**Who it is for**
- A rental firm hires out aircraft to site and event security teams. Their pilots fly up to an intruding drone on live video and catch it in a net.
- Crews change every week. Landings are rough, and aircraft go out again the next day.

**What it is**
- A 10 inch camera-piloted (FPV) quadcopter that carries a bought net launcher.
- 600 a year.

**What it must do**
- Carry the loaded launcher, 450 g.
- Fly 24 minutes per charge at a mean draw of 600 W.
- Lift 2.5 times its own weight in short bursts.
- Weigh at most 3.5 kg ready to fly.
- Fit a case 600 mm long, 650 mm wide and 280 mm high inside, propellers on.
- Let the net leave clear of the propellers.
- Let the pilot set the camera by hand from level to 30° up.
- Send no launch command while disarmed or when the radio link is lost.
- After a crash at one corner, the depot replaces that corner only, with hand tools and a soldering iron, leaving the electronics in place.

**What it must fit**
- Launcher: 220 mm long, 80 mm across its mouth. Flat top face 32 x 70 mm with four M3 threads, 46 x 18 mm apart. Three-wire 5 V servo lead.
- Fleet spares: motors on four M3 screws on a 19 mm circle; boards on a 30.5 mm square.
- Chargers: 21.6 V nominal, XT60 plug, seven-pole balance plug.
- Ground stations: 868 MHz control, 5.8 GHz analogue video.

**Conditions**
- Outdoors in dry weather, with dust and dew.

**Who makes it**
- A light-alloy machining shop. It can't make or cut carbon laminate.

## Design

**Getting the net out past the blades**

The launcher and the propellers set the layout. A 10 inch propeller sweeps 254 mm. The case allows 600 x 650 mm, so I can spread the motors sideways more than lengthways. I put them 272 mm apart fore and aft and 330 mm across. Blade tips then pass each other by 18 mm, and 76 mm stays open between the front discs. A square with the same diagonal has 302 mm sides and leaves only 48 mm, which is worse for the net and for the pilot's view.

The launcher could ride on top or hang below. On top it needs a gantry, because its threads are in its upper face, and its 80 mm mouth would fire over a 76 mm lane, so cords could drop into the blades. Hung under the frame it fires on the centre line, below the discs. The battery takes the top, where it can slide to trim the balance.

The launcher's screws can't be reached once its face is against the frame. A 4 mm aluminium bracket solves that. Four countersunk screws go down through it into the launcher on the bench. Four more then go up into the frame at 21 mm from the centre line, outside the launcher's 16 mm half width.

**How much thrust, how much battery**

I budget 2,750 g at first. With an aluminium frame the sum is higher: frame 0.58 kg, motors and propellers 0.57, electronics 0.12, battery 1.38 and launcher 0.45, together 3.1 kg. Each rotor then carries 3.1 x 9.81 / 4 = 7.6 N in hover.

I estimate hover at 5,750 rpm and 0.14 N m. That is 0.14 x 602 x 4 = 337 W at the shafts, or about 450 W and 21 A from the pack. Power grows with thrust to the power 1.5, so 2.5 times the weight takes about 1,800 W. That is 100 A even from a nearly empty pack at 18 V. The flight controller caps the current at 120 A.

Twenty-four minutes at 600 W is 240 Wh. Six cells in series and two in parallel, 5 Ah each, give 216 Wh and fail. Three in parallel give 18 x 3.6 x 5 = 324 Wh, of which the flight uses 74%. Each cell gives 40 A at the cap, which is its rating. The eighteen 21700 cells stand upright in a block 137 x 70 x 78.5 mm.

The motors drive the propellers directly. A 900 rpm/V winding gives 0.0106 N m per ampere, so the rated 0.3 N m takes 28 A and the 0.55 N m peak takes 52 A. Hover uses under half the rating. The 2.5-times burst needs about 0.35 N m, above the rating, so it stays a burst.

Fourteen magnets sit in a steel ring with a 1.7 mm wall. I estimate 86 µWb a pole; half of it through 1.7 x 15 mm gives 1.7 T, about where the steel begins to saturate. Two 685 bearings press into the aluminium base against shoulders. Stator seat and bearing seats are turned in one chucking, the lower one by back-boring, so they share an axis. The shaft slides in by hand, and a washer and screw below take the thrust.

**Arms that stay quiet in hover**

Without laminate, the frame is routed aluminium plate. One cross-shaped plate would have fewer joints, but one bent corner would scrap it. I use four separate arms, clamped between two 2.5 mm plates by two M3 bolts each. The same arm, turned over, serves every corner.

I size the arm for 30 N, the motor's peak. The lever to the outer root bolt is 201 - 25 = 176 mm, so the moment is 5.3 N m. The section there is 18 mm less a 3.4 mm hole, 6 mm thick: 5,300 / (14.6 x 36 / 6) = 60 MPa. Even tripled at the hole's edge, that is 180 MPa, and 7075-T6 yields at about 500. Swinging between nothing and 180 uses 90 / 160 + 90 / 570 = 72% of its fatigue strength. The tip rises about 2 mm.

Vibration decides more than strength. Hover excites the frame at 5,750 / 60 = 96 Hz, and bolted aluminium damps little. A brace joins the front and rear arms on each side, and each arm widens from 14 mm to 18 mm at its root, which doubles its sideways stiffness there (18³ / 14³ = 2.1). I estimate the first sway at 114 to 121 Hz, depending on how much the joints give. A tap test on the first frame must confirm it.

A brace in one piece would be scrap for two corners after a crash at one. So each brace is two equal halves, one for each corner, which overlap by 25 mm midway and are held there by two M3 screws. The same routed half, turned over, serves every corner; only two of its press nuts change sides. In the first sway both arms of a side swing the same way, so the brace bends into an S and its middle carries shear but no bending. Even one of the two tongues there, 2 mm thick and 10 mm wide, resists sideways bending better than the 4 x 7 mm brace: 2 x (10³ - 4.2³) = 1,852 against 4 x 7³ = 1,372. The joint adds 3 g to the 300 g of a side's motors and propellers, which lowers the sway by about 0.5%, or half a hertz. It stays above hover's 96 Hz, but at a steady 600 W the rotors turn at about 96 x (600 / 450)^(1/3) = 106 Hz. That is too near an estimated 114, so if the tap test finds the sway that low, the arms need wider roots.

**What each process asks of the shapes**

At 600 a year, plates and arms are routed, so inside corners carry cutter radii. The plates are 6061, which is soft enough for press nuts. Motor bases, bells, rings and shafts are turned. Propellers, wire guards and cell holders repeat often enough for moulds, so they are shaped to leave the mould along one line, without slides. The tail holder combines an angled antenna socket, a spring clip and sleeves; it is printed in nylon powder, without slides. The copper cell strips are punched. At 120 A the narrowest, 14 x 0.4 mm, carries 21 A/mm², acceptable only briefly.

Cells, bearings, magnets, wound stators, camera, radios and antennas are bought.

**Wires and a safe launcher lead**

Three phase wires lie on each arm under tape and a moulded guard. Steel sleeves stand 0.2 mm proud of the guard, so the brace bolts clamp metal. The power leads are tied to the deck between the XT60 and the speed controller. Both boards ride in silicone grommets, away from the frame's vibration.

Braking rotors can lift a full pack to 26.5 V, and the video transmitter bears 26 V, so it gets its own 12 V supply. The launcher's servo lead has a separate 5 V converter, off at start-up, while disarmed and when the link is lost. A short in that lead leaves the other supplies running.

**Building and mending it**

Press nuts and stack screws go into the main plate first, then arms, clamp plate and standoffs. Motors, braces, guards, boards, tail and camera follow, then the top plate. Launcher, battery and propellers come last, and the net cartridge after them.

To change an arm, the depot takes off the launcher, cuts the tape round the wires, frees the motor, guard and brace, undoes two root bolts and slides the arm outward. A bent brace half comes off after four screws, two at the arm and two midway, and the other corner's half stays. A new motor needs three solder joints at the speed controller's edge, and a brush of acrylic varnish over them once they are cold.

**Check against the brief**

- Volume, 600 a year: the processes suit it, and no piece is carbon laminate. The magnets' ends are too narrow for a stock suction nozzle, so automatic placing needs an insertion sleeve of its own.
- Payload, 450 g: met on paper; the 3.1 kg includes it, and hover takes 7.6 of the 30 N I estimate for each rotor.
- Flight time: met on paper, 240 of 324 Wh; to be tested.
- Lift: 2.5 times the weight at about 100 A; to be tested.
- Mass: met at about 3.1 kg, which leaves 0.4 kg for legs and fuse. Aluminium costs roughly 200 g against laminate.
- Case: met without legs at 539 x 584 x 247 mm, antenna included; to be checked with them.
- Net clear of the propellers: to be tested.
- Camera: met, 0 to 35°, held by rubber washers.
- Launch lock: provided for in the supply, but nothing blocks the signal line yet. The flight controller must hold back its pulses too; to be tested.
- Corner repair: met for propeller, motor, arm and brace half, once the launcher is off.
- Launcher, spares, chargers and ground stations: met, with launcher screws 46 x 18 mm apart, motors on a 19 mm circle, boards on a 30.5 mm square, 21.6 V through an XT60 and a seven-pole plug, and 868 MHz and 5.8 GHz radios.
- Dust and dew: both boards need acrylic varnish, with sockets and barometer masked, which isn't in the model or its build steps yet; a soldering iron still goes through it; the motors are open and only their bearings have shields; to be tested.

I accept some weak spots, but not the first two as they stand. There are no legs, so it takes off from a stand and rests on the launcher and an arm. A landing can tip turning blades into the ground, so each arm needs a leg that holds the launcher clear; the case spares 33 mm of height. The legs add mass to the arms, so the sway has to be worked out again, and so has the arm, which is sized for 30 N and takes more in a rough landing. The pack has no fuse or protection board, since either could stop the motors in flight. A short could set it alight, so its plus lead needs a fuse that carries 120 A bursts and opens only on a short; its rating has to be worked out. The XT60 limits lasting current to 60 A. The balance point lies 14 mm ahead of centre, and sliding the pack 10 mm aft only trims that to just under 10 mm. Climbs pass through the frame's sway resonance, so rotors and propellers must be balanced.

The model that follows still lacks the legs and the fuse. Both hold up its release, for safety.

design.py (build123d, millimetres) builds the pieces and their assembly, and ends with product, the parts list, where each made piece names the folder of its shop programs. Its other words: bodies: what moves as one, the first standing still; joins: how the copies of a body hold; joints: a tree, each at 0 in the pose drawn; holds_by: the pair that keeps a setting, or hand, or load; stops: copies that meet at the end of a range; cables: drawn only; order: each copy with the way it comes from, and how far; show: about six seconds of the product at work; yearly: how many are made in a year; spec: the ratings, loads, sizes and flows of such a product; drives: what moves each axis; tools: tool points with their payload; balances: it walks, flies, swims or balances; tolerances: datums, sizes and fits that matter, by piece. Part 1 of 3:

FILE: design.py
"""10 inch FPV quadcopter that carries a bought net launcher. Nose toward -x, left side toward -y."""
import math

from build123d import *


# An arm bends 2 mm under 30 N of thrust, with 60 MPa at its outer root bolt. The rotors hover at 96 Hz: the frame's up-and-down modes lie below that (41 to 68 Hz),
# and its first sway in the rotor plane above it (121 Hz with rigid joints, 114 Hz with the give of the bolts).
ARM_ALLOY, PLATE_ALLOY = "aluminium 7075-T6", "aluminium 6061-T6"  # the softer one takes the press nuts
MOTOR_X, MOTOR_Y, ARM_ANGLE = 136, 165, 55
ARM_W, ARM_T, PLATE_T, TOP_T, BRACE_T = 14, 6, 2.5, 2, 4
ROOT_W, ARM_TAPER = 18, (30, 122)  # from, to along the arm: aluminium damps less than laminate, so the arm widens toward its root to keep the sway off hover
STANDOFF_D, STANDOFF_L, STANDOFF_THREAD, STANDOFF_EDGE = 5.5, 35, 9, 0.3
Z_ARM = 89
Z_CLAMP, Z_MAIN = Z_ARM - PLATE_T, Z_ARM + ARM_T
Z_DECK = Z_MAIN + PLATE_T
Z_TOP = Z_DECK + STANDOFF_L
ARM_COS, ARM_SIN = math.cos(math.radians(ARM_ANGLE)), math.sin(math.radians(ARM_ANGLE))
ARM_L = MOTOR_Y / ARM_SIN
ROOT_X = MOTOR_X - ARM_L * ARM_COS
ROOT_GAP = 0.15  # each arm's mitre, from the centre line
ROOT_BOLTS = (7, 25)  # along the arm
BRACE_BOLTS, BRACE_LUG = (134, 158), 9  # along the arm, and beside it
BRACE_Y, BRACE_W = 119.5, 7
LAP_L, LAP_W, LAP_BOLT, LAP_PLAY = 25, 10, 7, 0.2  # a brace's two halves overlap midway, so each corner has its own
M2_CLEAR, M3_CLEAR, PRESS_NUT_HOLE, PRESS_NUT_H, SUNK_D = 2.4, 3.4, 4.2, 1.5, 6.9
MOTOR_PCD, STACK_PITCH, VTX_PITCH = 19, 30.5, 20  # standard patterns: motor base 4 x M3, board stack 4 x M3, transmitter 4 x M2
NOSE_POST, WAIST_POST, TAIL_POST = (-88, 17.5), (48, 17), (92, 15.5)
BRACKET_BOLT, LAUNCHER_BOLTS_X, LAUNCHER_BOLT_Y = (7, 21), (-12, 34), 9
BRACKET_T, BRACKET_X = 4, (-30, 40)
GUARD_L, GUARD_EAR, GUARD_WALL, GUARD_WAY, TAPE_AT, TAPE_W = 26, 2.8, 2, (4.4, 3), 66, 15
LIMITER_D, LIMITER_L, EAR_W = 5, 3, 9  # steel sleeves stand 0.2 proud of the guard's ear, so the brace bolts clamp metal only
QUADRANTS = [(-1, -1), (-1, 1), (1, 1), (1, -1)]
ROTORS = ["front left rotor", "front right rotor", "rear right rotor", "rear left rotor"]
BLADE_ANGLES = [26, 12, -25, 26.5]

# ---- Camera: 19 mm micro format, M2 side screws
CAMERA_W, CAMERA_X, CAMERA_Z = 19, -96, Z_DECK + 18.5
CAMERA_TILT, TILT_RANGE, TILT_ARM = 15, (0, 35), 6  # the second screw lies below the pivot, where a key passes the standoff
CHEEK_T, TAB_X, TAB_L, TAB_PLAY = 2.5, -87, 10, 0.2
FRICTION_T, FRICTION_SQUEEZE = 1, 0.2  # rubber washers keep the tilt

# ---- Motor: 3115 outrunner, 900 rpm/V, 12 teeth, 14 magnets; heights from the top of the arm
BASE_D, BASE_T, MOTOR_D, MOTOR_H = 33, 5, 37.2, 32
SCALLOP_AT, SCALLOP_R = 15.5, 6
STATOR_D, STATOR_BORE, STATOR_H, STATOR_Z, TEETH = 31, 13, 15, 9.5, 12
TOOTH_W, COIL_END = 2.4, 2.5
STATOR_TOP = STATOR_Z + STATOR_H
MAGNETS, MAGNET_W, AIR_GAP, BOND = 14, 6, 0.25, 0.02
NOTCH_W, NOTCH_H = MAGNET_W + 0.1, 2  # notches in the bell's spigot space the magnets
RING_BORE = 33.8  # the ring's wall carries the magnets' return flux below the steel's knee
RING_Z, RING_H, RING_EDGE, LEAD_IN = 8.5, 18, 0.25, 0.3
BEARING_BORE, BEARING_D, BEARING_W, BALL_D = 5, 11, 5, 1.6  # 685ZZ
BEARING_Z = (3, STATOR_TOP - BEARING_W)
BEARING_SHOULDER, BEARING_SEAT, END_PLAY = 9.5, BEARING_D - 0.012, 0.1  # the seat lies within N7
JOURNAL_PLAY = 0.01  # the shaft slides through the inner rings by hand
COLLAR_D, COLLAR_H, BELL_BORE, BELL_PRESS = 6.8, 1.5, 6, 0.03
FLANGE_D, FLANGE_T = 9, 1.2  # bears the hub nut's pull under the bell
SHAFT_D, SHAFT_TOP, SHAFT_THREAD, SHAFT_TAP = 5, 51, 10, 7  # M5 propeller seat
WINDOWS, WINDOW_R, WINDOW_SPOKE, WINDOW_CORNER = 6, (8.5, 15.2), 3, 1.7

# ---- Propeller: 10 x 5.5 inch, three blades; z = 0 is the mould's parting
PROP_R, PROP_PITCH, BLADES = 127, 140, 3
# At 11,500 rpm and 30 N the root fillets bear 23 MPa and the blades 16; moist PA6-GF30 endures 40.
HUB_D, HUB_BORE, HUB_BELOW, HUB_ABOVE, DRAFT = 18, 5.05, 6, 4, 1
POCKETS, POCKET_D, POCKET_R, POCKET_DEPTH = 6, 2.8, 5.6, 7.5  # the hub is cored from below, with a spoke behind each blade
EDGE_LAND, STEEPEST, CROSSING = 0.5, 0.6, 0.45
ROOT_FILLET, ROOT_TWIST, ROOT_DROP, ROOT_END = 1.8, 0.03, 1, 28  # the root flattens and sinks to the hub's middle, so the blade's pull works against its thrust
BLADE = [  # radius, leading edge, trailing edge, thickness, camber
    (3, 4.5, 4.5, 5, 0), (15.5, 8.7, 7.7, 4.3, 0.3), (28, 11.3, 10.3, 3.5, 0.8), (40.5, 12.7, 11.3, 3, 1.1), (53, 13, 10.8, 2.7, 1.1), (65.5, 12.7, 9.3, 2.4, 1),
    (78, 11.8, 7.7, 2.1, 0.9), (90.5, 10.6, 6.3, 1.8, 0.7), (103, 9.1, 5.2, 1.6, 0.6), (115.5, 7.3, 4.3, 1.4, 0.4), (128, 5, 3.6, 1.2, 0.3)]

# ---- Board stack
DAMPER_H, SPACER_H, GROMMET_LIP, GROMMET_HOLE = 6, 7, 1, 4  # both boards ride in silicone grommets, and neither touches a screw
DAMPER_SQUEEZE = 0.5  # each stack screw is tight in a press nut; its lock nut only presses the rubber
ESC_L, ESC_W, ESC_T, FC_W, FC_T, BOARD_CORNER = 54, 52, 2, 38, 1.6, 3
Z_ESC = Z_DECK + PRESS_NUT_H + DAMPER_H - DAMPER_SQUEEZE + GROMMET_LIP
Z_FC = Z_ESC + ESC_T + SPACER_H + 2 * GROMMET_LIP
PHASE_PADS_X, PHASE_PAD_Y = (2.8, 8.4, 14), 23.4
POWER_PAD = (22.5, 8)
CAP_D, CAP_L, CAP_X, CAP_LEGS, FOAM_T = 13, 25, 30, 5, 1
CAP_PAD_X, CAP_PADS_Y = 25, (-CAP_LEGS / 2, 6)  # plus, minus: the minus leg is cranked to reach the battery's minus pad
SIGNAL_Y, SOCKET_L, SOCKET_H, PLUG_OUT, SIGNAL_D = 5.5, 4.5, 2.9, 2, 0.8  # JST SH, 1 mm pitch, for 30 AWG wire
CAMERA_POLES, RECEIVER_POLES, TRANSMITTER_POLES, HARNESS_POLES = 3, 4, 6, 8  # no two leads have the same plug
SERVO_PITCH, SERVO_H, SERVO_D = 1.25, 4.25, 1  # JST GH, three poles with a latch, for 26 AWG wire

# ---- Tail
TAIL_W, TAIL_WALL, TAIL_END, TAIL_FLOOR, TAIL_H = 40, 2.5, 142, 2, 39
VTX_X, VTX_W, VTX_H, VTX_LIFT = 122, 28, 7, 3
RX_X, RX_SIZE = 82, (20, 12, 4.5)
PHASE_D, POWER_D = 2.4, 5  # 16 AWG and 10 AWG silicone wire
TIE_X, TIE_W, TIE_T, WAIST_W, POWER_Y = 64, 2.5, 1, 27, 9.6  # the power leads are tied to the main plate's waist
SMA_AT, SMA_RISE, SMA_HOLE, SMA_THREAD, SMA_PITCH, SMA_PANEL = (157, 0, Z_DECK + 47), 10, 6.5, 6.35, 0.706, 3  # SMA bulkhead, 1/4-36
SMA_FLATS, SMA_HEX_H, SMA_KEY_PLAY = 8, 2, 0.3  # its hexagon lies in a pocket behind the panel
ANTENNA_PATH = [(20, 0), (34, 0.5), (50, 3.5), (62, 11.5), (77, 32), (96, 51), (118, 68)]  # along and above the socket's axis
ANTENNA_D, CAP_SIZE = 3.8, (16, 14)
DIPOLE_AT, DIPOLE_L, DIPOLE_HUB = (158, 0, Z_DECK + 1), 152, (6, 14)
CLIP_MOUTH, CLIP_SEAT, CLIP_ROOM, CLIP_CHEEK, CLIP_SLOT = 5.2, 5.7, DIPOLE_HUB[1] + 0.6, 1.6, 2.2  # the clip grips the soft hub between two cheeks
WHIP_AT, WHIP_D, WHIP_L = (91, -23, Z_DECK + 14), 2.6, 29
XT60_AT, XT60_LEAN, XT60_SIZE, XT60_PINS = (100, 0, 150), 7, (15.5, 8.1), 7.2  # XT60
LEAD_TIE_AT, SERVO_TIE_Z, SERVO_TIE_SPAN = 44, Z_DECK + 14, 1.5  # ties round the pack's leads, and round the servo lead and a standoff

# ---- Battery: 6S3P of upright 21700 cells; heights from the middle of the cells
CELL_D, CELL_L, CELL_PITCH, COLUMNS, ROWS = 21.25, 70.6, 22.5, 6, 3  # a flat-topped 21700 cell in its sleeve
HOLDER_WALL, HOLDER_FLOOR, HOLDER_DEPTH, HOLDER_WINDOW, CELL_PLAY = 1.1, 1.1, 2, 15, 0.2
STRIP_T, STRIP_W, DIMPLE_D = 0.4, 14, 6  # 21 A a square millimetre at 120 A; a dimple reaches each pole through the holder
TAP_LUG, LEAD_LUG, TAP_HOLE = (6, 5.5), (22, 3), 2  # lugs: length, reach; wires are soldered to the strips before these are welded on
PIN_D, PIN_PLAY = 2.4, 0.3  # each strip drops over two or four pins of the holder
RIB_L, RIB_T, RIB_H, RIB_ROOT, RIB_PLAY, FENCE_Y = 7, 1, 1.2, 0.25, 0.5, 31  # ribs part the rows, and with the pins they carry the insulators
INSULATOR_T, CUSHION_T, TAP_D, TAP_WAY = 0.5, 1.5, 1.4, 8  # hard sheet on both ends; on the upper one lie the balance wires, 24 AWG, within a foam frame
WRAP_T, WRAP_EDGE, WRAP_FOOT, DENT_R, DENT_DEPTH = 0.4, 3.5, 2, 22, 1.2  # the wrap sinks in between the cells along its upper edges
POTTING_H, POTTING_W = 6, 38  # over the leads' solder joints
HOLDER_D = CELL_D + CELL_PLAY + 2 * HOLDER_WALL
PACK_L = (COLUMNS - 1) * CELL_PITCH + HOLDER_D + 2 * WRAP_T + 0.4
PACK_W = (ROWS - 1) * CELL_PITCH + HOLDER_D + 2 * WRAP_T + 0.4
STRIP_Z = CELL_L / 2 + HOLDER_FLOOR + STRIP_T  # the strips' outer faces
RIB_Z = CELL_L / 2 + HOLDER_FLOOR + RIB_H
PACK_BELOW, PACK_ABOVE = RIB_Z + INSULATOR_T + WRAP_T, RIB_Z + INSULATOR_T + CUSHION_T + WRAP_T
PACK_H = PACK_BELOW + PACK_ABOVE
SEAT_Y, SEAT_HORN, SEAT_ROUND = 31, 2, 1  # the top plate widens under each strap, which runs round it in two rounded notches
PAD_SIZE, LABEL_SIZE = (30, 2 * SEAT_Y, 3), (56, 62, 0.2)
PACK_X, Z_PACK = -16.5, Z_TOP + TOP_T + PAD_SIZE[2] + PACK_BELOW  # nose-heavy by 14 mm here; slid 10 mm aft under its straps, the pack trims that to under 10
STRAP_X, STRAP_W, STRAP_T = (-57, 21), 20, 1  # 20 mm webbing
STRAP_LAP, HOOK_LAP = 30, 22  # box-stitched laps of the two ends
RING_Y, RING_SPAN, RING_WIRE, FASTENER_T, HOOK_TAB_DROP, LOOP_TAPE_DROP = 24, 9, 2, 1, 41, 60

# ---- Launcher: a sealed bought unit, drawn solid by its outside; lengths run forward from its axis point
LAUNCHER_AT, LAUNCHER_RISE, LAUNCHER_W = (25, 0, 23.6), 5, 32
TUBES, TUBE_D, TUBE_SPLAY, TUBE_RING, COLLAR_AT, MOUTH_AT, NOSE_AT = 8, 11.5, 17.5, 16, 96, 153, 201
CROWN_AT, CROWN_RIBS, CUP_R, CUP_TIP_R = 180, 16, 33, 9.5
SERVO_SOCKET, CASE_SCREWS = (-17, 54), [(-1, 51), (17, 33), (27, 32), (37, 31)]

MIN = (Align.CENTER, Align.CENTER, Align.MIN)
MAX = (Align.CENTER, Align.CENTER, Align.MAX)
FLIP = Rot(180, 0, 0)
TAPER = math.tan(math.radians(DRAFT))


def on_arm(along, beside=0.0, sx=1, sy=1):
    """A place on an arm, in the frame's x and y."""
    return sx * (ROOT_X + along * ARM_COS - beside * ARM_SIN), sy * (along * ARM_SIN + beside * ARM_COS)


def both(x, y):
    return [(x, -y), (x, y)]


def four(x, y):
    return [(sx * x, sy * y) for sx, sy in QUADRANTS]


def mirrored(half):
    """An outline's corners from those on its +y side."""
    return half + [(x, -y, r) for x, y, r in reversed(half) if y]


def rounded(corners, plane=Plane.XY):
    """A sketch through corners (x, y, radius)."""
    with BuildSketch() as outline:
        Polygon(*[c[:2] for c in corners], align=None)
        for x, y, r in corners:
            if r:
                fillet(outline.vertices().sort_by_distance((x, y, 0))[0], r)
    return plane * outline.sketch


def section(points):
    """The half section (radius, z) of a turned piece."""
    with BuildSketch(Plane.XZ) as half:
        Polygon(*points, align=None)
    return half.sketch


INNER_BOLTS, OUTER_BOLTS = (four(*on_arm(s)) for s in ROOT_BOLTS)
MOTOR_HOLES = four(MOTOR_PCD / math.sqrt(8), MOTOR_PCD / math.sqrt(8))
STACK = four(STACK_PITCH / 2, STACK_PITCH / 2)
SCREWED_POSTS = both(*NOSE_POST) + both(*WAIST_POST) + both(*TAIL_POST)
POSTS = SCREWED_POSTS + OUTER_BOLTS[:2]
ARM_NUTS = INNER_BOLTS + OUTER_BOLTS[2:]
DECK_NUTS = ARM_NUTS + STACK
VTX_SCREWS = [(VTX_X + x, y) for x, y in four(VTX_PITCH / 2, VTX_PITCH / 2)]
LAUNCHER_BOLTS = [p for x in LAUNCHER_BOLTS_X for p in both(x, LAUNCHER_BOLT_Y)]
CHEEK_Y = (CAMERA_W + CHEEK_T) / 2
CELLS = [((i - (COLUMNS - 1) / 2) * CELL_PITCH, (j - 1) * CELL_PITCH) for j in range(ROWS) for i in range(COLUMNS)]
GROUP, GROUP_X = COLUMNS // 2, COLUMNS * CELL_PITCH / 4  # three cells in parallel, and their middle


# ================================================================ Frame

def make_arm():
    h, root, lug, (wide, slim) = ARM_W / 2, ROOT_W / 2, BRACE_LUG + 4.5, ARM_TAPER
    mitre = lambda t: (ROOT_GAP - t * ARM_COS) / ARM_SIN
    pad = [(ARM_L - 19, h, 8), (ARM_L - 9, 13, 5), (ARM_L, 11, 6), (ARM_L + 9, 12.5, 5), (ARM_L + 15, 8.5, 6)]
    corners = [(mitre(-root), -root, 2), (wide, -root, 200), (slim, -h, 200), *[(s, -t, r) for s, t, r in pad], (ARM_L + 32, 0, 4), *reversed(pad),
               (BRACE_BOLTS[1] + 7, h, 3), (BRACE_BOLTS[1] + 3.5, lug, 4), (BRACE_BOLTS[0] - 3.5, lug, 4), (slim, h, 8), (wide, root, 200), (mitre(root), root, 2)]
    with BuildPart() as arm:
        extrude(rounded(corners), ARM_T, dir=(0, 0, 1))
        with BuildSketch():
            with Locations(*[(s, 0) for s in ROOT_BOLTS], *[(s, BRACE_LUG) for s in BRACE_BOLTS]):
                Circle(M3_CLEAR / 2)
            with Locations((ARM_L, 0)):
                Circle(4.5)
                with Locations(*MOTOR_HOLES):
                    Circle(M3_CLEAR / 2)
            add(rounded([(ARM_L + 13, -5.5, 1.7), (ARM_L + 25, 0, 1.7), (ARM_L + 13, 5.5, 1.7)]))
        extrude(amount=ARM_T, mode=Mode.SUBTRACT)
    return arm.part


def make_main_plate():
    half = [(-104, 14, 4), (-94, 22.5, 4), (-83, 22.5, 4), (-76, 17, 6), (-50, 17, 6), (-40, 27.5, 6), (-27, 26, 8), (-18, 23, 10), (18, 23, 10), (27, 26, 8), (40, 27.5, 6), (45, 22.5, 4),
            (53, 21.5, 4), (58, WAIST_W / 2, 6), (78, WAIST_W / 2, 6), (86, 20.5, 4), (97, 20.5, 4), (103, 14, 6), (140, 14, 4)]
    with BuildPart() as plate:
        extrude(rounded(mirrored(half)), PLATE_T, dir=(0, 0, 1))
        with BuildSketch():
            with Locations(*POSTS):
                Circle(M3_CLEAR / 2)
            with Locations(*DECK_NUTS):
                Circle(PRESS_NUT_HOLE / 2)
            with Locations(*VTX_SCREWS):
                Circle(M2_CLEAR / 2)
            Circle(8)  # lightening hole
            with Locations(*both(TAB_X, CHEEK_Y)):
                SlotCenterToCenter(TAB_L + TAB_PLAY, CHEEK_T + TAB_PLAY)
            with Locations(*both(-62, 6.5)):
                SlotOverall(24, 6)
            with Locations((-88, 0), (VTX_X, 0)):
                SlotOverall(18, 9)
            with Locations((60, 0)):
                SlotOverall(13, 9)
        extrude(amount=PLATE_T, mode=Mode.SUBTRACT)
    return plate.part


def make_clamp_plate():
    half = [(-35, 0, 12), (-42, 15, 6), (-40, 27.5, 6), (-20, 25.5, 30), (20, 25.5, 30), (40, 27.5, 6), (42, 15, 6), (35, 0, 12)]
    with BuildPart() as plate:
        extrude(rounded(mirrored(half)), PLATE_T, dir=(0, 0, 1))
        with BuildSketch():
            with Locations(*INNER_BOLTS, *OUTER_BOLTS):
                Circle(M3_CLEAR / 2)
            with Locations(*four(*BRACKET_BOLT)):
                Circle(PRESS_NUT_HOLE / 2)
            with Locations(*STACK):
                Circle(3)  # the key reaches the stack screws here
            Circle(8)
        extrude(amount=PLATE_T, mode=Mode.SUBTRACT)
    return plate.part


def make_top_plate():
    """Drawn with its underside up: that edge is rounded for the straps."""
    notch, horn = STRAP_W / 2 + 1, SEAT_Y + SEAT_HORN
    wing = [(-notch - 7, horn, 2), (-notch - SEAT_HORN, horn, 1.5), (-notch, SEAT_Y, 1.5), (notch, SEAT_Y, 1.5), (notch + SEAT_HORN, horn, 1.5), (notch + 7, horn, 2)]
    front, rear = ([(at_x + x, y, r) for x, y, r in wing] for at_x in STRAP_X)
    half = [(-98, 13, 4), (-93, 22, 4), (-79, 22, 4), *front, (-28, 22, 6), (-2, 22, 6), *rear, (44, 22, 4), (52, 22, 4), (59, 13, 6), (80, 13, 6), (87, 20, 4), (97, 20, 4),
            (97, 10, 3), (89, 6, 3)]
    with BuildPart() as plate:
        extrude(rounded(mirrored(half)), TOP_T, dir=(0, 0, 1))
        fillet(plate.edges().group_by(Axis.Z)[-1], SEAT_ROUND)
        with BuildSketch():
            with Locations(*POSTS):
                Circle(M3_CLEAR / 2)
            with Locations(*both(TAB_X, CHEEK_Y)):
                SlotCenterToCenter(TAB_L + TAB_PLAY, CHEEK_T + TAB_PLAY)
            with Locations(*[p for x in (-57, -18, 21) for p in both(x, 7)]):
                SlotOverall(28, 7)  # lightening slots
            with Locations((67, 0)):
                SlotOverall(14, 6)
            with Locations((82, 0)):
                Circle(3)
        extrude(amount=TOP_T, mode=Mode.SUBTRACT)
    return plate.part


def make_brace():
    """One corner's half. Its tongue has half the thickness; the same half, turned over, meets it from the next corner."""
    (x1, y1), (x2, y2) = (on_arm(s, BRACE_LUG) for s in BRACE_BOLTS)
    inner, outer = BRACE_Y - BRACE_W / 2, BRACE_Y + BRACE_W / 2
    end = [(40, inner, 200), (x1 + 2, y1 - 5.5, 4), (x2 + 7.5, y2 + 1.5, 4), (x2 - 1, y2 + 7, 4), (x2 - 8, y2 - 1.5, 12), (50, outer, 120)]
    slit = [(58, BRACE_Y + 1, 1.1), (x1 + 1, y1 + 6.5, 1.5), (x2 - 5, y2 - 4.5, 1.5)]
    tongue = [(LAP_PLAY - LAP_L / 2, BRACE_Y - LAP_W / 2, 1), (LAP_L / 2 + 3, BRACE_Y - LAP_W / 2, 10), (LAP_L / 2 + 9, inner, 10)]
    with BuildPart() as brace:
        extrude(rounded(tongue + end + [(x, 2 * BRACE_Y - y, r) for x, y, r in reversed(tongue)]), BRACE_T, dir=(0, 0, 1))
        with BuildSketch():
            add(rounded(slit))
            with Locations((x1, y1), (x2, y2), (LAP_BOLT, BRACE_Y)):
                Circle(PRESS_NUT_HOLE / 2)
            with Locations((-LAP_BOLT, BRACE_Y)):
                Circle(M3_CLEAR / 2)
        extrude(amount=BRACE_T, mode=Mode.SUBTRACT)
        with Locations((LAP_L / 2, BRACE_Y, BRACE_T)):
            Box(2 * LAP_L, 2 * BRACE_W, BRACE_T / 2, align=(Align.MAX, Align.CENTER, Align.MAX), mode=Mode.SUBTRACT)
    return brace.part


def make_camera_plate():
    """Drawn about the camera's pivot: x as in the frame, y up."""
    low, high, a, b = Z_DECK - CAMERA_Z, Z_TOP - CAMERA_Z, TAB_X - TAB_L / 2 - CAMERA_X, TAB_X + TAB_L / 2 - CAMERA_X
    relief = 1.2  # the cutter's radius at the tabs' roots lies in the slots' round ends
    corners = [(-7, low, 2), (a, low, relief), (a, low - PLATE_T, 0.5), (b, low - PLATE_T, 0.5), (b, low, relief), (b + 6, low, 1), (b + 1, 0, 20), (b + 6, high, 1), (b, high, relief), (b, high + TOP_T, 0.5),
               (a, high + TOP_T, 0.5), (a, high, relief), (-4, high, 3), (-13, 7, 6), (-17, -5, 6)]
    with BuildPart() as plate:
        extrude(rounded(corners), CHEEK_T, dir=(0, 0, 1))
        with BuildSketch():
            Circle(1.1)
            with BuildLine(mode=Mode.PRIVATE) as swing:
                CenterArc((0, 0), TILT_ARM, 2 - 90 - TILT_RANGE[1], TILT_RANGE[1] - TILT_RANGE[0] - 4)
            SlotArc(swing.edges()[0], M2_CLEAR)
            with Locations((0, -11)):
                SlotOverall(12, 4)
            with Locations((3, 9.5)):
                SlotOverall(11, 4)
        extrude(amount=CHEEK_T, mode=Mode.SUBTRACT)
    return plate.part


def make_standoff():
    with BuildPart() as post:
        Cylinder(STANDOFF_D / 2, STANDOFF_L, align=MIN)
        chamfer(post.edges().filter_by(GeomType.CIRCLE), STANDOFF_EDGE)
        with Locations(Pos(0, 0, STANDOFF_L), FLIP):
            Cylinder(1.5, STANDOFF_THREAD, align=MAX, mode=Mode.SUBTRACT)
            Cylinder(1.25, STANDOFF_THREAD + 2, align=MAX, mode=Mode.SUBTRACT)
    return post.part


def guard_side_view():
    """Both ends are drafted from the parting at z = 0."""
    end = lambda z: GUARD_L / 2 - abs(z) * TAPER
    return rounded([(side * end(z), z, 0) for side in (1, -1) for z in (-side * ARM_W, 0, side * ARM_W)], Plane.XZ)


def make_wire_guard():
    """A moulded saddle over the phase wires; x runs along the arm, and its ear lies on the brace's lug."""
    skirt, span, (way, high), top = ARM_W / 2 + 0.2, BRACE_BOLTS[1] - BRACE_BOLTS[0], GUARD_WAY, GUARD_WAY[1] + GUARD_WALL
    saddle = [(-skirt - GUARD_WALL + ARM_T * TAPER, -ARM_T, 0.5), (-skirt - ARM_T * TAPER, -ARM_T, 0), (-skirt, 0, 0), (high * TAPER - skirt, high, 2), (way - high * TAPER, high, 1),
              (way, 0, 0), (way + 1.5, 0, 0), (way + 1.5 - top * TAPER, top, 2), (top * TAPER - skirt - GUARD_WALL, top, 4), (-skirt - GUARD_WALL, 0, 0)]
    with BuildPart() as guard:
        extrude(rounded(saddle, Plane.YZ), GUARD_L, both=True)
        extrude(guard_side_view(), ARM_W, both=True, mode=Mode.INTERSECT)
        with BuildSketch():
            with Locations((0, BRACE_LUG)):
                SlotCenterToCenter(span, EAR_W)
                with GridLocations(span, 0, 2, 1):
                    Circle(LIMITER_D / 2, mode=Mode.SUBTRACT)
        extrude(amount=GUARD_EAR)
    return guard.part


def make_wire_tape():
    """Wound round the arm's taper and the three wires."""
    def turn(x, out):
        h = (ROOT_W + (ARM_W - ROOT_W) * (TAPE_AT + x - ARM_TAPER[0]) / (ARM_TAPER[1] - ARM_TAPER[0])) / 2 + out
        half = [(h, -ARM_T - out, out), (h, out / 2, out), (3.75 + 0.4 * out, 2.6 + out, 1 + out)]
        return rounded(half + [(-y, z, r) for y, z, r in reversed(half)], Plane.YZ.offset(x))

    with BuildPart() as tape:
        loft([turn(x, 0.4) for x in (-TAPE_W / 2, TAPE_W / 2)])
        loft([turn(x, 0) for x in (-TAPE_W, TAPE_W)], mode=Mode.SUBTRACT)
    return tape.part


def make_cable_tie():
    """Drawn shut round the main plate's waist and both power leads; z = 0 is the deck."""
    h, top = WAIST_W / 2, POWER_D + 0.1
    with BuildPart() as tie:
        for out, mode in ((TIE_T, Mode.ADD), (0, Mode.SUBTRACT)):
            corners = [(side * (h + out), z, r) for side in (1, -1) for z, r in ((-PLATE_T - out, out), (top + out, POWER_D / 2 + out))[::side]]
            extrude(rounded(corners, Plane.YZ), TIE_W / 2, both=True, mode=mode)
        with Locations((0, h + TIE_T + 1.5, 0)):
            Box(4.5, 4, 4.5)
    return tie.part


def make_small_tie(span, d):
    """Drawn shut round a bundle that is d thick and span + d wide along x."""
    with BuildPart() as tie:
        with BuildSketch():
            SlotCenterToCenter(span, d + 2 * TIE_T)
            SlotCenterToCenter(span, d, mode=Mode.SUBTRACT)
        extrude(amount=TIE_W / 2, both=True)
        with Locations(((span + d) / 2 + TIE_T + 1.5, 0, 0)):
            Box(4, 4.5, 4.5)
    return tie.part


def make_launcher_bracket():
    h, (x, y) = LAUNCHER_W / 2, BRACKET_BOLT
    half = [(BRACKET_X[0], h, 3), (-x - 7, h, 3), (-x - 4.5, y + 4.5, 4), (x + 4.5, y + 4.5, 4), (x + 7, h, 3), (BRACKET_X[1], h, 3)]
    with BuildPart() as bracket:
        extrude(rounded(mirrored(half)), BRACKET_T, dir=(0, 0, 1))
        with BuildSketch():
            with Locations(*four(*BRACKET_BOLT)):
                Circle(M3_CLEAR / 2)
            with Locations(*INNER_BOLTS):
                Circle(3.5)  # room for the arm bolts' heads
        extrude(amount=BRACKET_T, mode=Mode.SUBTRACT)
        with Locations(*[(*p, BRACKET_T) for p in LAUNCHER_BOLTS]):
            CounterSinkHole(M3_CLEAR / 2, SUNK_D / 2, counter_sink_angle=90)
    return bracket.part


SMA_PLACE = Pos(*SMA_AT) * Rot(0, 90 - SMA_RISE, 0)


def make_tail_holder():
    """Drawn in the frame's x and y, standing on z = 0."""
    h, (px, py), lower = TAIL_W / 2, TAIL_POST, Pos(0, 0, -Z_DECK)
    wall = [(px, 0, 0), (TAIL_END, 0, 3), (TAIL_END, TAIL_H, 0), (112, TAIL_H - 1, 0), (99, STANDOFF_L - 0.3, 0), (px, STANDOFF_L - 0.3, 0)]
    with BuildPart() as holder:
        extrude(rounded(wall, Plane.XZ.offset(-h)), TAIL_WALL, dir=(0, -1, 0))
        extrude(rounded([(112, 4, 1.5), (134, 4, 1.5), (131, 13, 2), (116, 13, 2)], Plane.XZ.offset(-h)), TAIL_WALL, dir=(0, -1, 0), mode=Mode.SUBTRACT)
        with Locations((px, py)):
            Cylinder(4.8, STANDOFF_L - 0.3, align=MIN)
        for x, y, z, tall in ((TAIL_END - 0.5, h, TAIL_H - 7, 14), (SMA_AT[0] - 1.5, 9, SMA_AT[2] - Z_DECK, 14)):
            with BuildSketch(Plane.YZ.offset(x)):
                with Locations((y - TAIL_WALL / 2, z)):
                    Rectangle(TAIL_WALL, tall)
        loft()
        mirror(about=Plane.XZ)
        with Locations((VTX_X, 0)):
            Box(36, TAIL_W - TAIL_WALL, TAIL_FLOOR, align=MIN)
            Box(12, 12, TAIL_FLOOR, align=MIN, mode=Mode.SUBTRACT)
        with Locations(*VTX_SCREWS):
            Cylinder(2.8, TAIL_FLOOR + VTX_LIFT, align=MIN)
            Cylinder(M2_CLEAR / 2, TAIL_FLOOR + VTX_LIFT, align=MIN, mode=Mode.SUBTRACT)
        with BuildSketch(Plane(lower * SMA_PLACE)):
            RectangleRounded(16, 19, 2)
            Circle(SMA_HOLE / 2, mode=Mode.SUBTRACT)
        extrude(amount=-SMA_PANEL)
        with BuildSketch(Plane(lower * SMA_PLACE).offset(-SMA_PANEL)):
            RectangleRounded(14, 14, 2)
            RegularPolygon((SMA_FLATS + SMA_KEY_PLAY) / 2, 6, major_radius=False, mode=Mode.SUBTRACT)
        extrude(amount=-SMA_HEX_H)
        dx, dz = DIPOLE_AT[0], DIPOLE_AT[2] - Z_DECK
        extrude(rounded([(138, 0, 0), (143, 0, 0), (147, dz - 5.5, 2), (dx + 5.5, dz - 5.5, 5), (dx + 5.5, dz + 6, 5), (146, 14, 3), (138, 14, 1)], Plane.XZ), CLIP_ROOM / 2 + CLIP_CHEEK, both=True)
        with Locations(Pos(dx, 0, dz) * Rot(90, 0, 0)):
            Cylinder(CLIP_SEAT / 2, CLIP_ROOM, mode=Mode.SUBTRACT)
        mouth = [(0, CLIP_MOUTH / 2), (2.5, CLIP_MOUTH / 2), (6, CLIP_MOUTH / 2 + 1.2)]
        extrude(rounded([(dx + x, dz + z, 0) for x, z, _ in mirrored([(*p, 0) for p in mouth])], Plane.XZ), CLIP_ROOM / 2, both=True, mode=Mode.SUBTRACT)
        with BuildSketch(Plane.XZ):
            with Locations((dx + 4, dz)):
                SlotCenterToCenter(8, CLIP_SLOT)
        extrude(amount=TAIL_W / 2, both=True, mode=Mode.SUBTRACT)
        with Locations((147, 0, 3.2)):
            Box(22, 4, 4.4, mode=Mode.SUBTRACT)  # way for the dipole's lead
        with Locations((*WHIP_AT[:2], 5)):
            Cylinder(3.4, 9, align=MIN)
            Cylinder(WHIP_D / 2 + 0.05, 9, align=MIN, mode=Mode.SUBTRACT)
        with Locations(*both(px, py)):
            Cylinder(STANDOFF_D / 2 + 0.25, STANDOFF_L, align=MIN, mode=Mode.SUBTRACT)
    return holder.part


# ================================================================ Motor

STATOR_SEAT = STATOR_BORE - 2 * BOND
BASE_OUTSIDE = [(BASE_D / 2 - LEAD_IN, 0), (BASE_D / 2, LEAD_IN), (BASE_D / 2, BASE_T - 1), (BASE_D / 2 - 1, BASE_T), (7.5, BASE_T), (7.5, STATOR_Z), (STATOR_SEAT / 2, STATOR_Z),
                (STATOR_SEAT / 2, STATOR_TOP - LEAD_IN), (STATOR_SEAT / 2 - LEAD_IN, STATOR_TOP)]
BASE_INSIDE = [(BEARING_SEAT / 2 + LEAD_IN, STATOR_TOP), (BEARING_SEAT / 2, STATOR_TOP - LEAD_IN), (BEARING_SEAT / 2, BEARING_Z[1]), (BEARING_SHOULDER / 2, BEARING_Z[1]),
               (BEARING_SHOULDER / 2, BEARING_Z[0] + BEARING_W), (BEARING_SEAT / 2, BEARING_Z[0] + BEARING_W), (BEARING_SEAT / 2, 0.4), (BEARING_SEAT / 2 + 0.4, 0)]


def make_motor_base():
    with BuildPart() as base:
        revolve(section(BASE_OUTSIDE + BASE_INSIDE), Axis.Z)
        with PolarLocations(SCALLOP_AT, 4):
            Cylinder(SCALLOP_R, BASE_T, align=MIN, mode=Mode.SUBTRACT)  # cooling, and the way out for the leads
        with Locations(*MOTOR_HOLES):
            Cylinder(1.5, BASE_T, align=MIN, mode=Mode.SUBTRACT)
    return base.part


BELL_Z, RING_TOP, BELL_SPIGOT = STATOR_TOP + COLLAR_H, RING_Z + RING_H, RING_BORE - 2 * BOND
BELL_WEB, BELL_FOOT = STATOR_TOP + COIL_END + 1.5, STATOR_TOP - NOTCH_H
BELL_OUTSIDE = [(BELL_BORE / 2 + LEAD_IN, MOTOR_H), (8, MOTOR_H), (MOTOR_D / 2 - 2, MOTOR_H - 1.2), (MOTOR_D / 2, MOTOR_H - 3.2), (MOTOR_D / 2, RING_TOP), (BELL_SPIGOT / 2, RING_TOP),
                (BELL_SPIGOT / 2, BELL_FOOT + LEAD_IN), (BELL_SPIGOT / 2 - LEAD_IN, BELL_FOOT)]
BELL_ROOM, BELL_FILLET = (5.5, 16), 0.5


def make_motor_bell():
    r0, r1 = BELL_ROOM
    with BuildPart() as bell:
        revolve(section(BELL_OUTSIDE + [(r1, BELL_FOOT), (r1, BELL_WEB), (r0, BELL_WEB), (r0, BELL_Z), (BELL_BORE / 2 + LEAD_IN, BELL_Z), (BELL_BORE / 2, BELL_Z + LEAD_IN), (BELL_BORE / 2, MOTOR_H - LEAD_IN)]), Axis.Z)
        fillet(bell.edges().filter_by(GeomType.CIRCLE).filter_by_position(Axis.Z, BELL_WEB - 0.01, BELL_WEB + 0.01), BELL_FILLET)
        extrude(Pos(0, 0, BELL_WEB - 1) * bell_windows(), MOTOR_H - BELL_WEB + 2, dir=(0, 0, 1), mode=Mode.SUBTRACT)
        with BuildSketch(Plane.XY.offset(BELL_FOOT)):
            with PolarLocations(r1, MAGNETS):
                Rectangle(4, NOTCH_W)
        extrude(amount=NOTCH_H, mode=Mode.SUBTRACT)
    return bell.part


def bell_windows():
    with BuildSketch() as windows:
        Circle(WINDOW_R[1])
        Circle(WINDOW_R[0], mode=Mode.SUBTRACT)
        with PolarLocations(WINDOW_R[1] / 2 + 1, WINDOWS):
            Rectangle(WINDOW_R[1], WINDOW_SPOKE, mode=Mode.SUBTRACT)
        fillet(windows.vertices(), WINDOW_CORNER)
    return windows.sketch


def make_flux_ring():
    with BuildPart() as ring:
        Cylinder(MOTOR_D / 2, RING_H, align=MIN)
        Cylinder(RING_BORE / 2, RING_H, align=MIN, mode=Mode.SUBTRACT)
        chamfer(ring.edges().filter_by(GeomType.CIRCLE), RING_EDGE)
    return ring.part


SHAFT_FOOT, JOURNAL_D, SEAT_D, SEAT_TOP = BEARING_Z[0] - END_PLAY, BEARING_BORE - JOURNAL_PLAY, BELL_BORE + BELL_PRESS, MOTOR_H - 0.5
SHAFT_BELOW = [(JOURNAL_D / 2 - 0.3, SHAFT_FOOT), (JOURNAL_D / 2, SHAFT_FOOT + 0.3), (JOURNAL_D / 2, STATOR_TOP), (COLLAR_D / 2, STATOR_TOP),
               (COLLAR_D / 2, BELL_Z - FLANGE_T), (FLANGE_D / 2, BELL_Z - FLANGE_T)]
SHAFT_ABOVE = [(FLANGE_D / 2, BELL_Z), (SEAT_D / 2, BELL_Z), (SEAT_D / 2, SEAT_TOP - 0.4), (SEAT_D / 2 - 0.25, SEAT_TOP), (SHAFT_D / 2, SEAT_TOP), (SHAFT_D / 2, SHAFT_TOP - 0.6), (SHAFT_D / 2 - 0.6, SHAFT_TOP)]


def make_motor_shaft():
    with BuildPart() as shaft:
        revolve(section([(0, SHAFT_FOOT), *SHAFT_BELOW, *SHAFT_ABOVE, (0, SHAFT_TOP)]), Axis.Z)
        with Locations((0, 0, SHAFT_FOOT)):
            Cylinder(1.5, SHAFT_TAP, align=MIN, mode=Mode.SUBTRACT)
            Cylinder(1.25, SHAFT_TAP + 1.5, align=MIN, mode=Mode.SUBTRACT)
    return shaft.part


def make_stator_core():
    with BuildPart() as core:
        with BuildSketch():
            Circle(STATOR_D / 2)
            Circle(STATOR_D / 2 - 1.1, mode=Mode.SUBTRACT)
            with PolarLocations(STATOR_D / 2, TEETH, 180 / TEETH):
                Rectangle(4, 1.8, mode=Mode.SUBTRACT)
            with PolarLocations(11, TEETH):
                Rectangle(7.6, TOOTH_W)
            Circle(8.5)
            Circle(STATOR_BORE / 2, mode=Mode.SUBTRACT)
        extrude(amount=STATOR_H)
        chamfer(core.edges().filter_by(GeomType.CIRCLE).sort_by(SortBy.RADIUS)[:2], 0.3)
    return core.part


def make_stator_winding():
    with BuildPart() as coil:
        for x, wide, end in ((8.8, 4.3, COIL_END - 0.8), (13.8, 6.8, COIL_END)):
            with BuildSketch(Plane.YZ.offset(x)):
                with Locations((0, STATOR_H / 2)):
                    RectangleRounded(wide, STATOR_H + 2 * end, wide * 0.35)
        loft()
        Box(STATOR_D, TOOTH_W, STATOR_H, align=MIN, mode=Mode.SUBTRACT)
    with BuildPart() as winding:
        with PolarLocations(0, TEETH):
            add(coil.part)
        revolve(section([(10.5, -COIL_END - 0.3), (12.8, -COIL_END - 0.3), (12.8, -1.2), (10.5, -1.2)]), Axis.Z)  # the joins between the coils
    return winding.part


def make_magnet():
    inner, outer = STATOR_D / 2 + AIR_GAP, RING_BORE / 2 - BOND
    with BuildPart() as magnet:
        with BuildSketch():
            Circle(outer)
            Circle(inner, mode=Mode.SUBTRACT)
            Rectangle(RING_BORE, MAGNET_W, align=(Align.MIN, Align.CENTER), mode=Mode.INTERSECT)
        extrude(amount=STATOR_H)
    return magnet.part


def make_bearing_ring(bore, outside):
    """The balls are drawn as one bead on the outer ring, which runs in the inner ring's groove"""
    inner = bore == BEARING_BORE
    with BuildPart() as ring:
        Cylinder(outside / 2, BEARING_W, align=MIN)
        Cylinder(bore / 2, BEARING_W, align=MIN, mode=Mode.SUBTRACT)
        chamfer(ring.edges().filter_by(GeomType.CIRCLE), 0.15)
        with Locations((0, 0, BEARING_W / 2)):
            Torus((BEARING_BORE + BEARING_D) / 4, BALL_D / 2 + 0.05 * inner, mode=Mode.SUBTRACT if inner else Mode.ADD)
    return ring.part


# ================================================================ Propeller

def mean_line(station, u):
    """Across and height of a blade's mean line, u running from the leading edge (0) to the trailing edge (1)."""
    r, lead, trail, _, camber = station
    slope, drop = min(PROP_PITCH / (2 * math.pi * r), STEEPEST, r * ROOT_TWIST), ROOT_DROP * max(0, 1 - (r / ROOT_END) ** 2)
    return lead - u * (lead + trail), (CROSSING - u) * (lead + trail) * slope + 4 * camber * (u * (1 - u) - CROSSING * (1 - CROSSING)) - drop


def aerofoil(station):
    r, thick, us = station[0], station[3], (0, 0.06, 0.16, 0.32, 0.5, 0.7, 0.87, 1)
    half = lambda u: (EDGE_LAND + (thick - EDGE_LAND) * u ** 0.7 * (1 - u) / 0.316) / 2
    upper, lower = ([(mean_line(station, u)[0], mean_line(station, u)[1] + side * half(u)) for u in us] for side in (1, -1))
    with BuildSketch(Plane.YZ.offset(r)) as foil:
        with BuildLine():
            Spline(*upper)
            Line(upper[-1], lower[-1])
            Spline(*lower)
            Line(lower[0], upper[0])
        make_face()
    return foil.sketch


def propeller(hand, core_pin=None):
    """hand 1 turns anticlockwise from above. With core_pin (its half section) the hub is as moulded."""
    r = HUB_D / 2
    hub = section([(0, -HUB_BELOW), (r - HUB_BELOW * TAPER, -HUB_BELOW), (r, 0), (r - HUB_ABOVE * TAPER, HUB_ABOVE), (0, HUB_ABOVE)])
    with BuildPart() as blade:  # with its third of the hub
        loft([aerofoil(station) for station in BLADE])
        revolve(Rot(0, 0, 180) * hub, Axis.Z)
        fillet([edge for edge in blade.edges().filter_by(GeomType.BSPLINE) if math.hypot(edge.center().X, edge.center().Y) < r + 0.1], ROOT_FILLET)
        extrude(rounded([(PROP_R, -10, 0), (PROP_R - 0.1, 2, 6), (PROP_R - 9, 11, 0), (PROP_R + 5, 11, 0), (PROP_R + 5, -10, 0)]), 6, both=True, mode=Mode.SUBTRACT)
        for side, keep in ((1, Keep.TOP), (-1, Keep.BOTTOM)):
            split(bisect_by=Plane.XZ.rotated((0, 0, side * 180 / BLADES)), keep=keep)
    with BuildPart() as prop:
        with PolarLocations(0, BLADES):
            add(blade.part if hand > 0 else blade.part.mirror(Plane.XZ))
        revolve(section(core_pin or [(0, -HUB_BELOW), (HUB_BORE / 2, -HUB_BELOW), (HUB_BORE / 2, HUB_ABOVE), (0, HUB_ABOVE)]), Axis.Z, mode=Mode.SUBTRACT)
        with Locations((0, 0, -HUB_BELOW)), PolarLocations(POCKET_R, POCKETS, 180 / POCKETS):
            Cone(POCKET_D / 2, POCKET_D / 2 - POCKET_DEPTH * TAPER, POCKET_DEPTH, align=MIN, mode=Mode.SUBTRACT)
    return prop.part


def make_propeller_ccw():
    return propeller(1)


def make_propeller_cw():
    return propeller(-1)


# ================================================================ Boards and electrics

def bare_board(length, width, thickness):
    with BuildPart() as board:
        with BuildSketch():
            RectangleRounded(length, width, BOARD_CORNER)
            with Locations(*STACK):
                Circle(GROMMET_HOLE / 2, mode=Mode.SUBTRACT)
        extrude(amount=thickness)
    return board.part


def make_speed_controller():
    return bare_board(ESC_L, ESC_W, ESC_T)


def make_flight_controller():
    return bare_board(FC_W, FC_W, FC_T)


def make_sleeve(outside, bore, length):
    with BuildPart() as sleeve:
        Cylinder(outside / 2, length, align=MIN)
        Cylinder(bore / 2, length, align=MIN, mode=Mode.SUBTRACT)
    return sleeve.part


def make_grommet(board):
    a, b, top = GROMMET_LIP, GROMMET_LIP + board, 2 * GROMMET_LIP + board
    with BuildPart() as grommet:
        revolve(section([(1.55, 0), (3, 0), (3, a), (GROMMET_HOLE / 2, a), (GROMMET_HOLE / 2, b), (3, b), (3, top), (1.55, top)]), Axis.Z)
    return grommet.part


def make_capacitor():
    """Lies along +x from its seal; the legs reach forward under the speed controller."""
    with BuildPart() as cap:
        with Locations(Rot(0, 90, 0)):
            Cylinder(CAP_D / 2, CAP_L, align=MIN)
        fillet(cap.edges().filter_by(GeomType.CIRCLE), 0.8)
        for root, pad in zip((-CAP_LEGS / 2, CAP_LEGS / 2), CAP_PADS_Y):
            leg = [(0, root), (-1, root), (-2.6, pad), (CAP_PAD_X - CAP_X - 1, pad)]
            extrude(rounded([(x, y + side / 2, 0) for side in (1, -1) for x, y in leg[::side]]), 0.5, both=True)
    return cap.part


def make_block(length, width, height):
    with BuildPart() as block:
        Box(length, width, height, align=MIN)
    return block.part


def make_socket(poles, pitch=1, height=SOCKET_H):
    """A JST side-entry socket with its keyed plug in it; the mouth at x = 0 faces +x."""
    with BuildPart() as socket:
        Box(SOCKET_L, (poles + 2) * pitch, height, align=(Align.MAX, Align.CENTER, Align.MIN))
        with Locations((0, 0, height / 2)):
            Box(PLUG_OUT, (poles + 1) * pitch, height - 0.6, align=(Align.MIN, Align.CENTER, Align.CENTER))
    return socket.part


def make_camera():
    """About its pivot, looking along -x."""
    with BuildPart() as camera:
        with BuildSketch(Plane.YZ.offset(-3.5)):
            RectangleRounded(CAMERA_W, CAMERA_W, 2)
        extrude(amount=14)
        with BuildSketch():
            Polygon((-3, 0), (-3, 6), (-10, 6), (-10, 7), (-16, 7), (-16.5, 6.5), (-16.5, 5), (-15.8, 4.5), (-17, 0), align=None)
        revolve(axis=Axis.X)
        with Locations(*[Pos(0, side * CAMERA_W / 2, z) * Rot(-side * 90, 0, 0) for z in (0, -TILT_ARM) for side in (-1, 1)]):
            Cylinder(1, 4.5, align=MAX, mode=Mode.SUBTRACT)
    return camera.part


def make_video_transmitter():
    with BuildPart() as vtx:
        with BuildSketch():
            RectangleRounded(VTX_W, VTX_W, 2)
        extrude(amount=VTX_H)
        with Locations((0, 0, VTX_H)):
            with GridLocations(0, 3, 1, 8):
                Box(VTX_W, 1.6, 1.5, align=MAX, mode=Mode.SUBTRACT)
        with GridLocations(VTX_PITCH, VTX_PITCH, 2, 2):
            Cylinder(1, 5, align=MIN, mode=Mode.SUBTRACT)
    return vtx.part


def make_sma_socket():
    with BuildPart() as socket:
        with BuildSketch(Plane.XY.offset(-SMA_PANEL)):
            RegularPolygon(SMA_FLATS / 2, 6, major_radius=False)
        extrude(amount=-SMA_HEX_H)
        revolve(section([(0, -11), (2, -11), (2, -4), (SMA_THREAD / 2, -4), (SMA_THREAD / 2, 9), (0, 9)]), Axis.Z)
    return socket.part


def make_video_antenna():
    """Along +z from the socket's panel; it is bent up, toward -x."""
    with BuildPart() as antenna:
        with BuildSketch(Plane.XY.offset(5)):
            RegularPolygon(4.8, 6, major_radius=False)
        extrude(amount=8)
        with Locations((0, 0, 13)):
            Cone(3, ANTENNA_D / 2 + 0.4, ANTENNA_PATH[0][0] - 13, align=MIN)
        Cylinder(SMA_THREAD / 2, 9, align=MIN, mode=Mode.SUBTRACT)
        with BuildLine() as stem:
            Spline(*[(-up, 0, along) for along, up in ANTENNA_PATH], tangents=[(0, 0, 1), ANTENNA_WAY])
        with BuildSketch(Plane.XY.offset(ANTENNA_PATH[0][0])):
            Circle(ANTENNA_D / 2)
        sweep(path=stem.line)
    return antenna.part


ANTENNA_WAY = Vector(ANTENNA_PATH[-2][1] - ANTENNA_PATH[-1][1], 0, ANTENNA_PATH[-1][0] - ANTENNA_PATH[-2][0]).normalized()
CAP_PLACE = SMA_PLACE * Plane((-ANTENNA_PATH[-1][1], 0, ANTENNA_PATH[-1][0]), z_dir=ANTENNA_WAY).location


def make_antenna_cap():
    with BuildPart() as cap:
        Cylinder(CAP_SIZE[0] / 2, CAP_SIZE[1], align=MIN)
        fillet(cap.edges().filter_by(GeomType.CIRCLE), 2)
    return cap.part

def make_dipole():
    (d, long), end = DIPOLE_HUB, DIPOLE_L / 2
    half = [(0, end), (1.2, end), (1.2, end - 20), (0.75, end - 21), (0.75, long / 2), (d / 2, long / 2)]
    with BuildPart() as dipole:
        revolve(section(half + [(r, -z) for r, z in reversed(half)]), Axis.Z)
    return dipole.part


def make_whip():
    with BuildPart() as whip:
        Cylinder(WHIP_D / 2, WHIP_L, align=MAX)
        fillet(whip.edges().sort_by(Axis.Z)[0], 0.8)
    return whip.part


def xt60_outline(inset=0.0):
    a, b = XT60_SIZE[0] / 2 - inset, XT60_SIZE[1] / 2 - inset
    return rounded(mirrored([(-a, b, 0.5), (a - 2.6, b, 0.5), (a, b - 2.6, 0.5)]))


def make_power_plug():
    with BuildPart() as plug:
        extrude(xt60_outline(), 15, dir=(0, 0, 1))
        extrude(Pos(0, 0, 7.5) * xt60_outline(0.9), 7.5, dir=(0, 0, 1), mode=Mode.SUBTRACT)
    return plug.part


def make_battery_plug():
    with BuildPart() as plug:
        extrude(xt60_outline(), 6.5, dir=(0, 0, 1))
        extrude(xt60_outline(0.9), 7.5, dir=(0, 0, -1))
        with Locations(*[(0, side * XT60_SIZE[1] / 2, z) for side in (-1, 1) for z in (1.6, 3.2, 4.8)]):
            Box(9, 0.8, 0.8, mode=Mode.SUBTRACT)
    return plug.part


def make_plug_sheath():
    with BuildPart() as sheath:
        loft([xt60_outline(), Pos(0, 0, 7) * xt60_outline(0.7)])
    return sheath.part


def make_balance_plug():
    with BuildPart() as plug:
        Box(5.7, 19.8, 7.5, align=MIN)
        with Locations(*both(3.1, 6.5)):
            Box(0.8, 1, 6, align=MIN)
    return plug.part


# ================================================================ Battery

def make_cell():
    """Flat base; the plus button lies flush with the shoulder."""
    r, end = CELL_D / 2, CELL_L / 2
    with BuildPart() as cell:
        revolve(section([(0, -end), (r - 0.5, -end), (r, 0.5 - end), (r, end - 0.5), (r - 0.5, end), (7, end), (7, end - 1), (5, end - 1), (5, end), (0, end)]), Axis.Z)
    return cell.part


def make_cell_holder():
    """Pins and ribs stand on its outer face, z = 0. They are symmetric, so it serves at either end of the cells and either way round."""
    with BuildPart() as holder:
        with BuildSketch() as rings:
            with Locations(*CELLS):
                Circle(HOLDER_D / 2)
            fillet([v for v in rings.vertices() if sum(abs(math.hypot(v.X - x, v.Y - y) - HOLDER_D / 2) < 1e-4 for x, y in CELLS) > 1], 1.2)
            with Locations(*CELLS):
                Circle(HOLDER_WINDOW / 2, mode=Mode.SUBTRACT)
        extrude(amount=HOLDER_FLOOR + HOLDER_DEPTH)
        with Locations(*[(x, y, HOLDER_FLOOR) for x, y in CELLS]):
            Cylinder((CELL_D + CELL_PLAY) / 2, HOLDER_DEPTH, align=MIN, mode=Mode.SUBTRACT)
        fillet([face.outer_wire().edge() for face in holder.faces().filter_by(Plane.XY).group_by(Axis.Z)[1]], 0.3)
        with BuildSketch():
            with GridLocations(CELL_PITCH, CELL_PITCH, COLUMNS, ROWS - 1):
                SlotOverall(RIB_L, RIB_T)
            with GridLocations(CELL_PITCH, 2 * FENCE_Y, COLUMNS, 2):
                SlotOverall(RIB_L, RIB_T)
            SlotOverall(RIB_L, RIB_T, rotation=90)
        extrude(amount=-RIB_H)
        with Locations((-GROUP_X, 0), (GROUP_X, 0)), GridLocations(CELL_PITCH, CELL_PITCH, GROUP - 1, ROWS):
            Cylinder(PIN_D / 2, RIB_H, align=MAX)
        chamfer([edge for edge in holder.edges().group_by(Axis.Z)[0] if edge.is_closed], LEAD_IN)
        flanks = holder.faces().filter_by_position(Axis.Z, LEAD_IN - RIB_H, -RIB_ROOT)
        fillet(flanks.edges().filter_by_position(Axis.Z, -0.01, 0.01), RIB_ROOT)
    return holder.part


# Links and terminals: columns and rows of cells, a solder lug (from x, length, reach) on one long edge, and solder holes
GROUP_END = ((GROUP - 1) * CELL_PITCH + STRIP_W) / 2
LONG_LINK = dict(columns=COLUMNS, rows=1, lug=(-TAP_LUG[0] / 2, *TAP_LUG))
WIDE_LINK = dict(columns=GROUP, rows=2, taps=[(-CELL_PITCH / 2, 0)])
TERMINAL = dict(columns=GROUP, rows=1, lug=(-GROUP_END, *LEAD_LUG))


def strip_layout(columns, rows, lug=None, taps=()):
    """A strip's corners, anticlockwise, the places of its dimples, and its holes (x, y, length, width). No pin stands in the long link's middle, where all the current passes."""
    a, b = (((n - 1) * CELL_PITCH + STRIP_W) / 2 for n in (columns, rows))
    ear = [(lug[0], -b), (lug[0], -b - lug[2]), (lug[0] + lug[1], -b - lug[2]), (lug[0] + lug[1], -b)] if lug else []
    lower = ear[1:] if lug and lug[0] == -a else [(-a, -b), *ear]
    places = lambda nx, ny: [((i - (nx - 1) / 2) * CELL_PITCH, (j - (ny - 1) / 2) * CELL_PITCH) for j in range(ny) for i in range(nx)]
    pins = [(x, y, PIN_D + 2 * PIN_PLAY, PIN_D + 2 * PIN_PLAY) for x, y in places(columns - 1, rows) if x]
    ribs = [(x, y, RIB_L + 2 * RIB_PLAY, RIB_T + 2 * RIB_PLAY) for x, y in places(columns, rows - 1)]
    return [*lower, (a, -b), (a, b), (-a, b)], places(columns, rows), pins + ribs + [(x, y, TAP_HOLE, TAP_HOLE) for x, y in taps]


def cell_strip(corners, dimples, holes):
    """Its dimples point up, toward the cells, and are laser-welded to the poles"""
    with BuildPart() as strip:
        with BuildSketch():
            Polygon(*corners, align=None)
            for x, y, length, width in holes:
                with Locations((x, y)):
                    if length > width:
                        SlotOverall(length, width, mode=Mode.SUBTRACT)
                    else:
                        Circle(width / 2, mode=Mode.SUBTRACT)
        extrude(amount=STRIP_T)
        for z, mode in ((STRIP_T, Mode.ADD), (0, Mode.SUBTRACT)):
            with Locations(*[(x, y, z) for x, y in dimples]):
                Cone(DIMPLE_D / 2 + HOLDER_FLOOR, DIMPLE_D / 2, HOLDER_FLOOR, align=MIN, mode=mode)
    return strip.part


def make_long_link():
    return cell_strip(*strip_layout(**LONG_LINK))


def make_wide_link():
    return cell_strip(*strip_layout(**WIDE_LINK))


def make_terminal_strip():
    return cell_strip(*strip_layout(**TERMINAL))


LEADS_Y = [row * CELL_PITCH - STRIP_W / 2 - LEAD_LUG[1] + POWER_D / 2 for row in (0, 1)]  # minus and plus, on their lugs
HOLLOW_Y = CELL_PITCH / 2
# Each balance wire starts on a lead's lug, or at a hollow between four cells: column, y, and the end (1 top, -1 bottom) where its strip lies. From 0 V to 21.6 V.
TAPS = [(2, LEADS_Y[0], 1), (1, -HOLLOW_Y, -1), (0, -HOLLOW_Y, 1), (-2, -HOLLOW_Y, -1), (-2, HOLLOW_Y, 1), (0, HOLLOW_Y, -1), (2, LEADS_Y[1], 1)]
POTTING_X, POTTING_Y, JOINT_X = (PACK_L / 2 - 16, PACK_L / 2 - 1), sum(LEADS_Y) / 2, PACK_L / 2 - 13
TAP_PITCH, TAP_Z = TAP_D + 0.1, RIB_Z + INSULATOR_T + CUSHION_T / 2


def lead_window(start, width=POTTING_W):
    """Open toward the pack's rear end, where the leads leave."""
    with BuildSketch() as window:
        with Locations((start, POTTING_Y)):
            RectangleRounded(PACK_L, width, 3, align=(Align.MIN, Align.CENTER))
    return window.sketch


def end_sheet(inset, thickness):
    return flat_pad(PACK_L - 2 * inset, PACK_W - 2 * inset, thickness, HOLDER_D / 2 + 0.6 - inset)


def make_bottom_insulator():
    return end_sheet(WRAP_FOOT, INSULATOR_T)


def make_top_insulator():
    with BuildPart() as sheet:
        add(end_sheet(WRAP_EDGE + 1, INSULATOR_T))
        with BuildSketch():
            add(lead_window(POTTING_X[0]))
            with Locations(*[(column * CELL_PITCH, y) for column, y, _ in TAPS]):
                Circle(TAP_WAY / 2)
        extrude(amount=INSULATOR_T, mode=Mode.SUBTRACT)
    return sheet.part


def make_pack_cushion():
    """Keeps the wrap and the straps off the balance wires."""
    with BuildPart() as cushion:
        add(end_sheet(WRAP_EDGE + 1, CUSHION_T))
        extrude(lead_window(-2 * CELL_PITCH - TAP_WAY / 2), CUSHION_T, mode=Mode.SUBTRACT)
    return cushion.part


def make_lead_potting():
    """Covers both poles and holds all leads; z = 0 is the top of the terminal strips."""
    with BuildPart() as potting:
        with BuildSketch():
            with Locations((sum(POTTING_X) / 2, POTTING_Y)):
                RectangleRounded(POTTING_X[1] - POTTING_X[0], POTTING_W, 3)
        extrude(amount=POTTING_H)
        fillet(potting.edges().group_by(Axis.Z)[-1], 1.5)
        with BuildSketch(Plane.YZ.offset(JOINT_X)):
            with Locations(*[(y, POWER_D / 2 - 0.1) for y in LEADS_Y]):
                Circle(POWER_D / 2 + 0.1)
        extrude(amount=PACK_L / 2, mode=Mode.SUBTRACT)
        with Locations((sum(POTTING_X) / 2, POTTING_Y, TAP_Z - STRIP_Z)):
            Box(PACK_L, len(TAPS) * TAP_PITCH, TAP_PITCH, mode=Mode.SUBTRACT)
        with Locations(*both(CELLS[-1][0] + RIB_L / 2, HOLLOW_Y)):
            Box(2 * RIB_L, RIB_T, RIB_Z - STRIP_Z, align=(Align.MAX, Align.CENTER, Align.MIN), mode=Mode.SUBTRACT)  # it flows round two ribs
    return potting.part
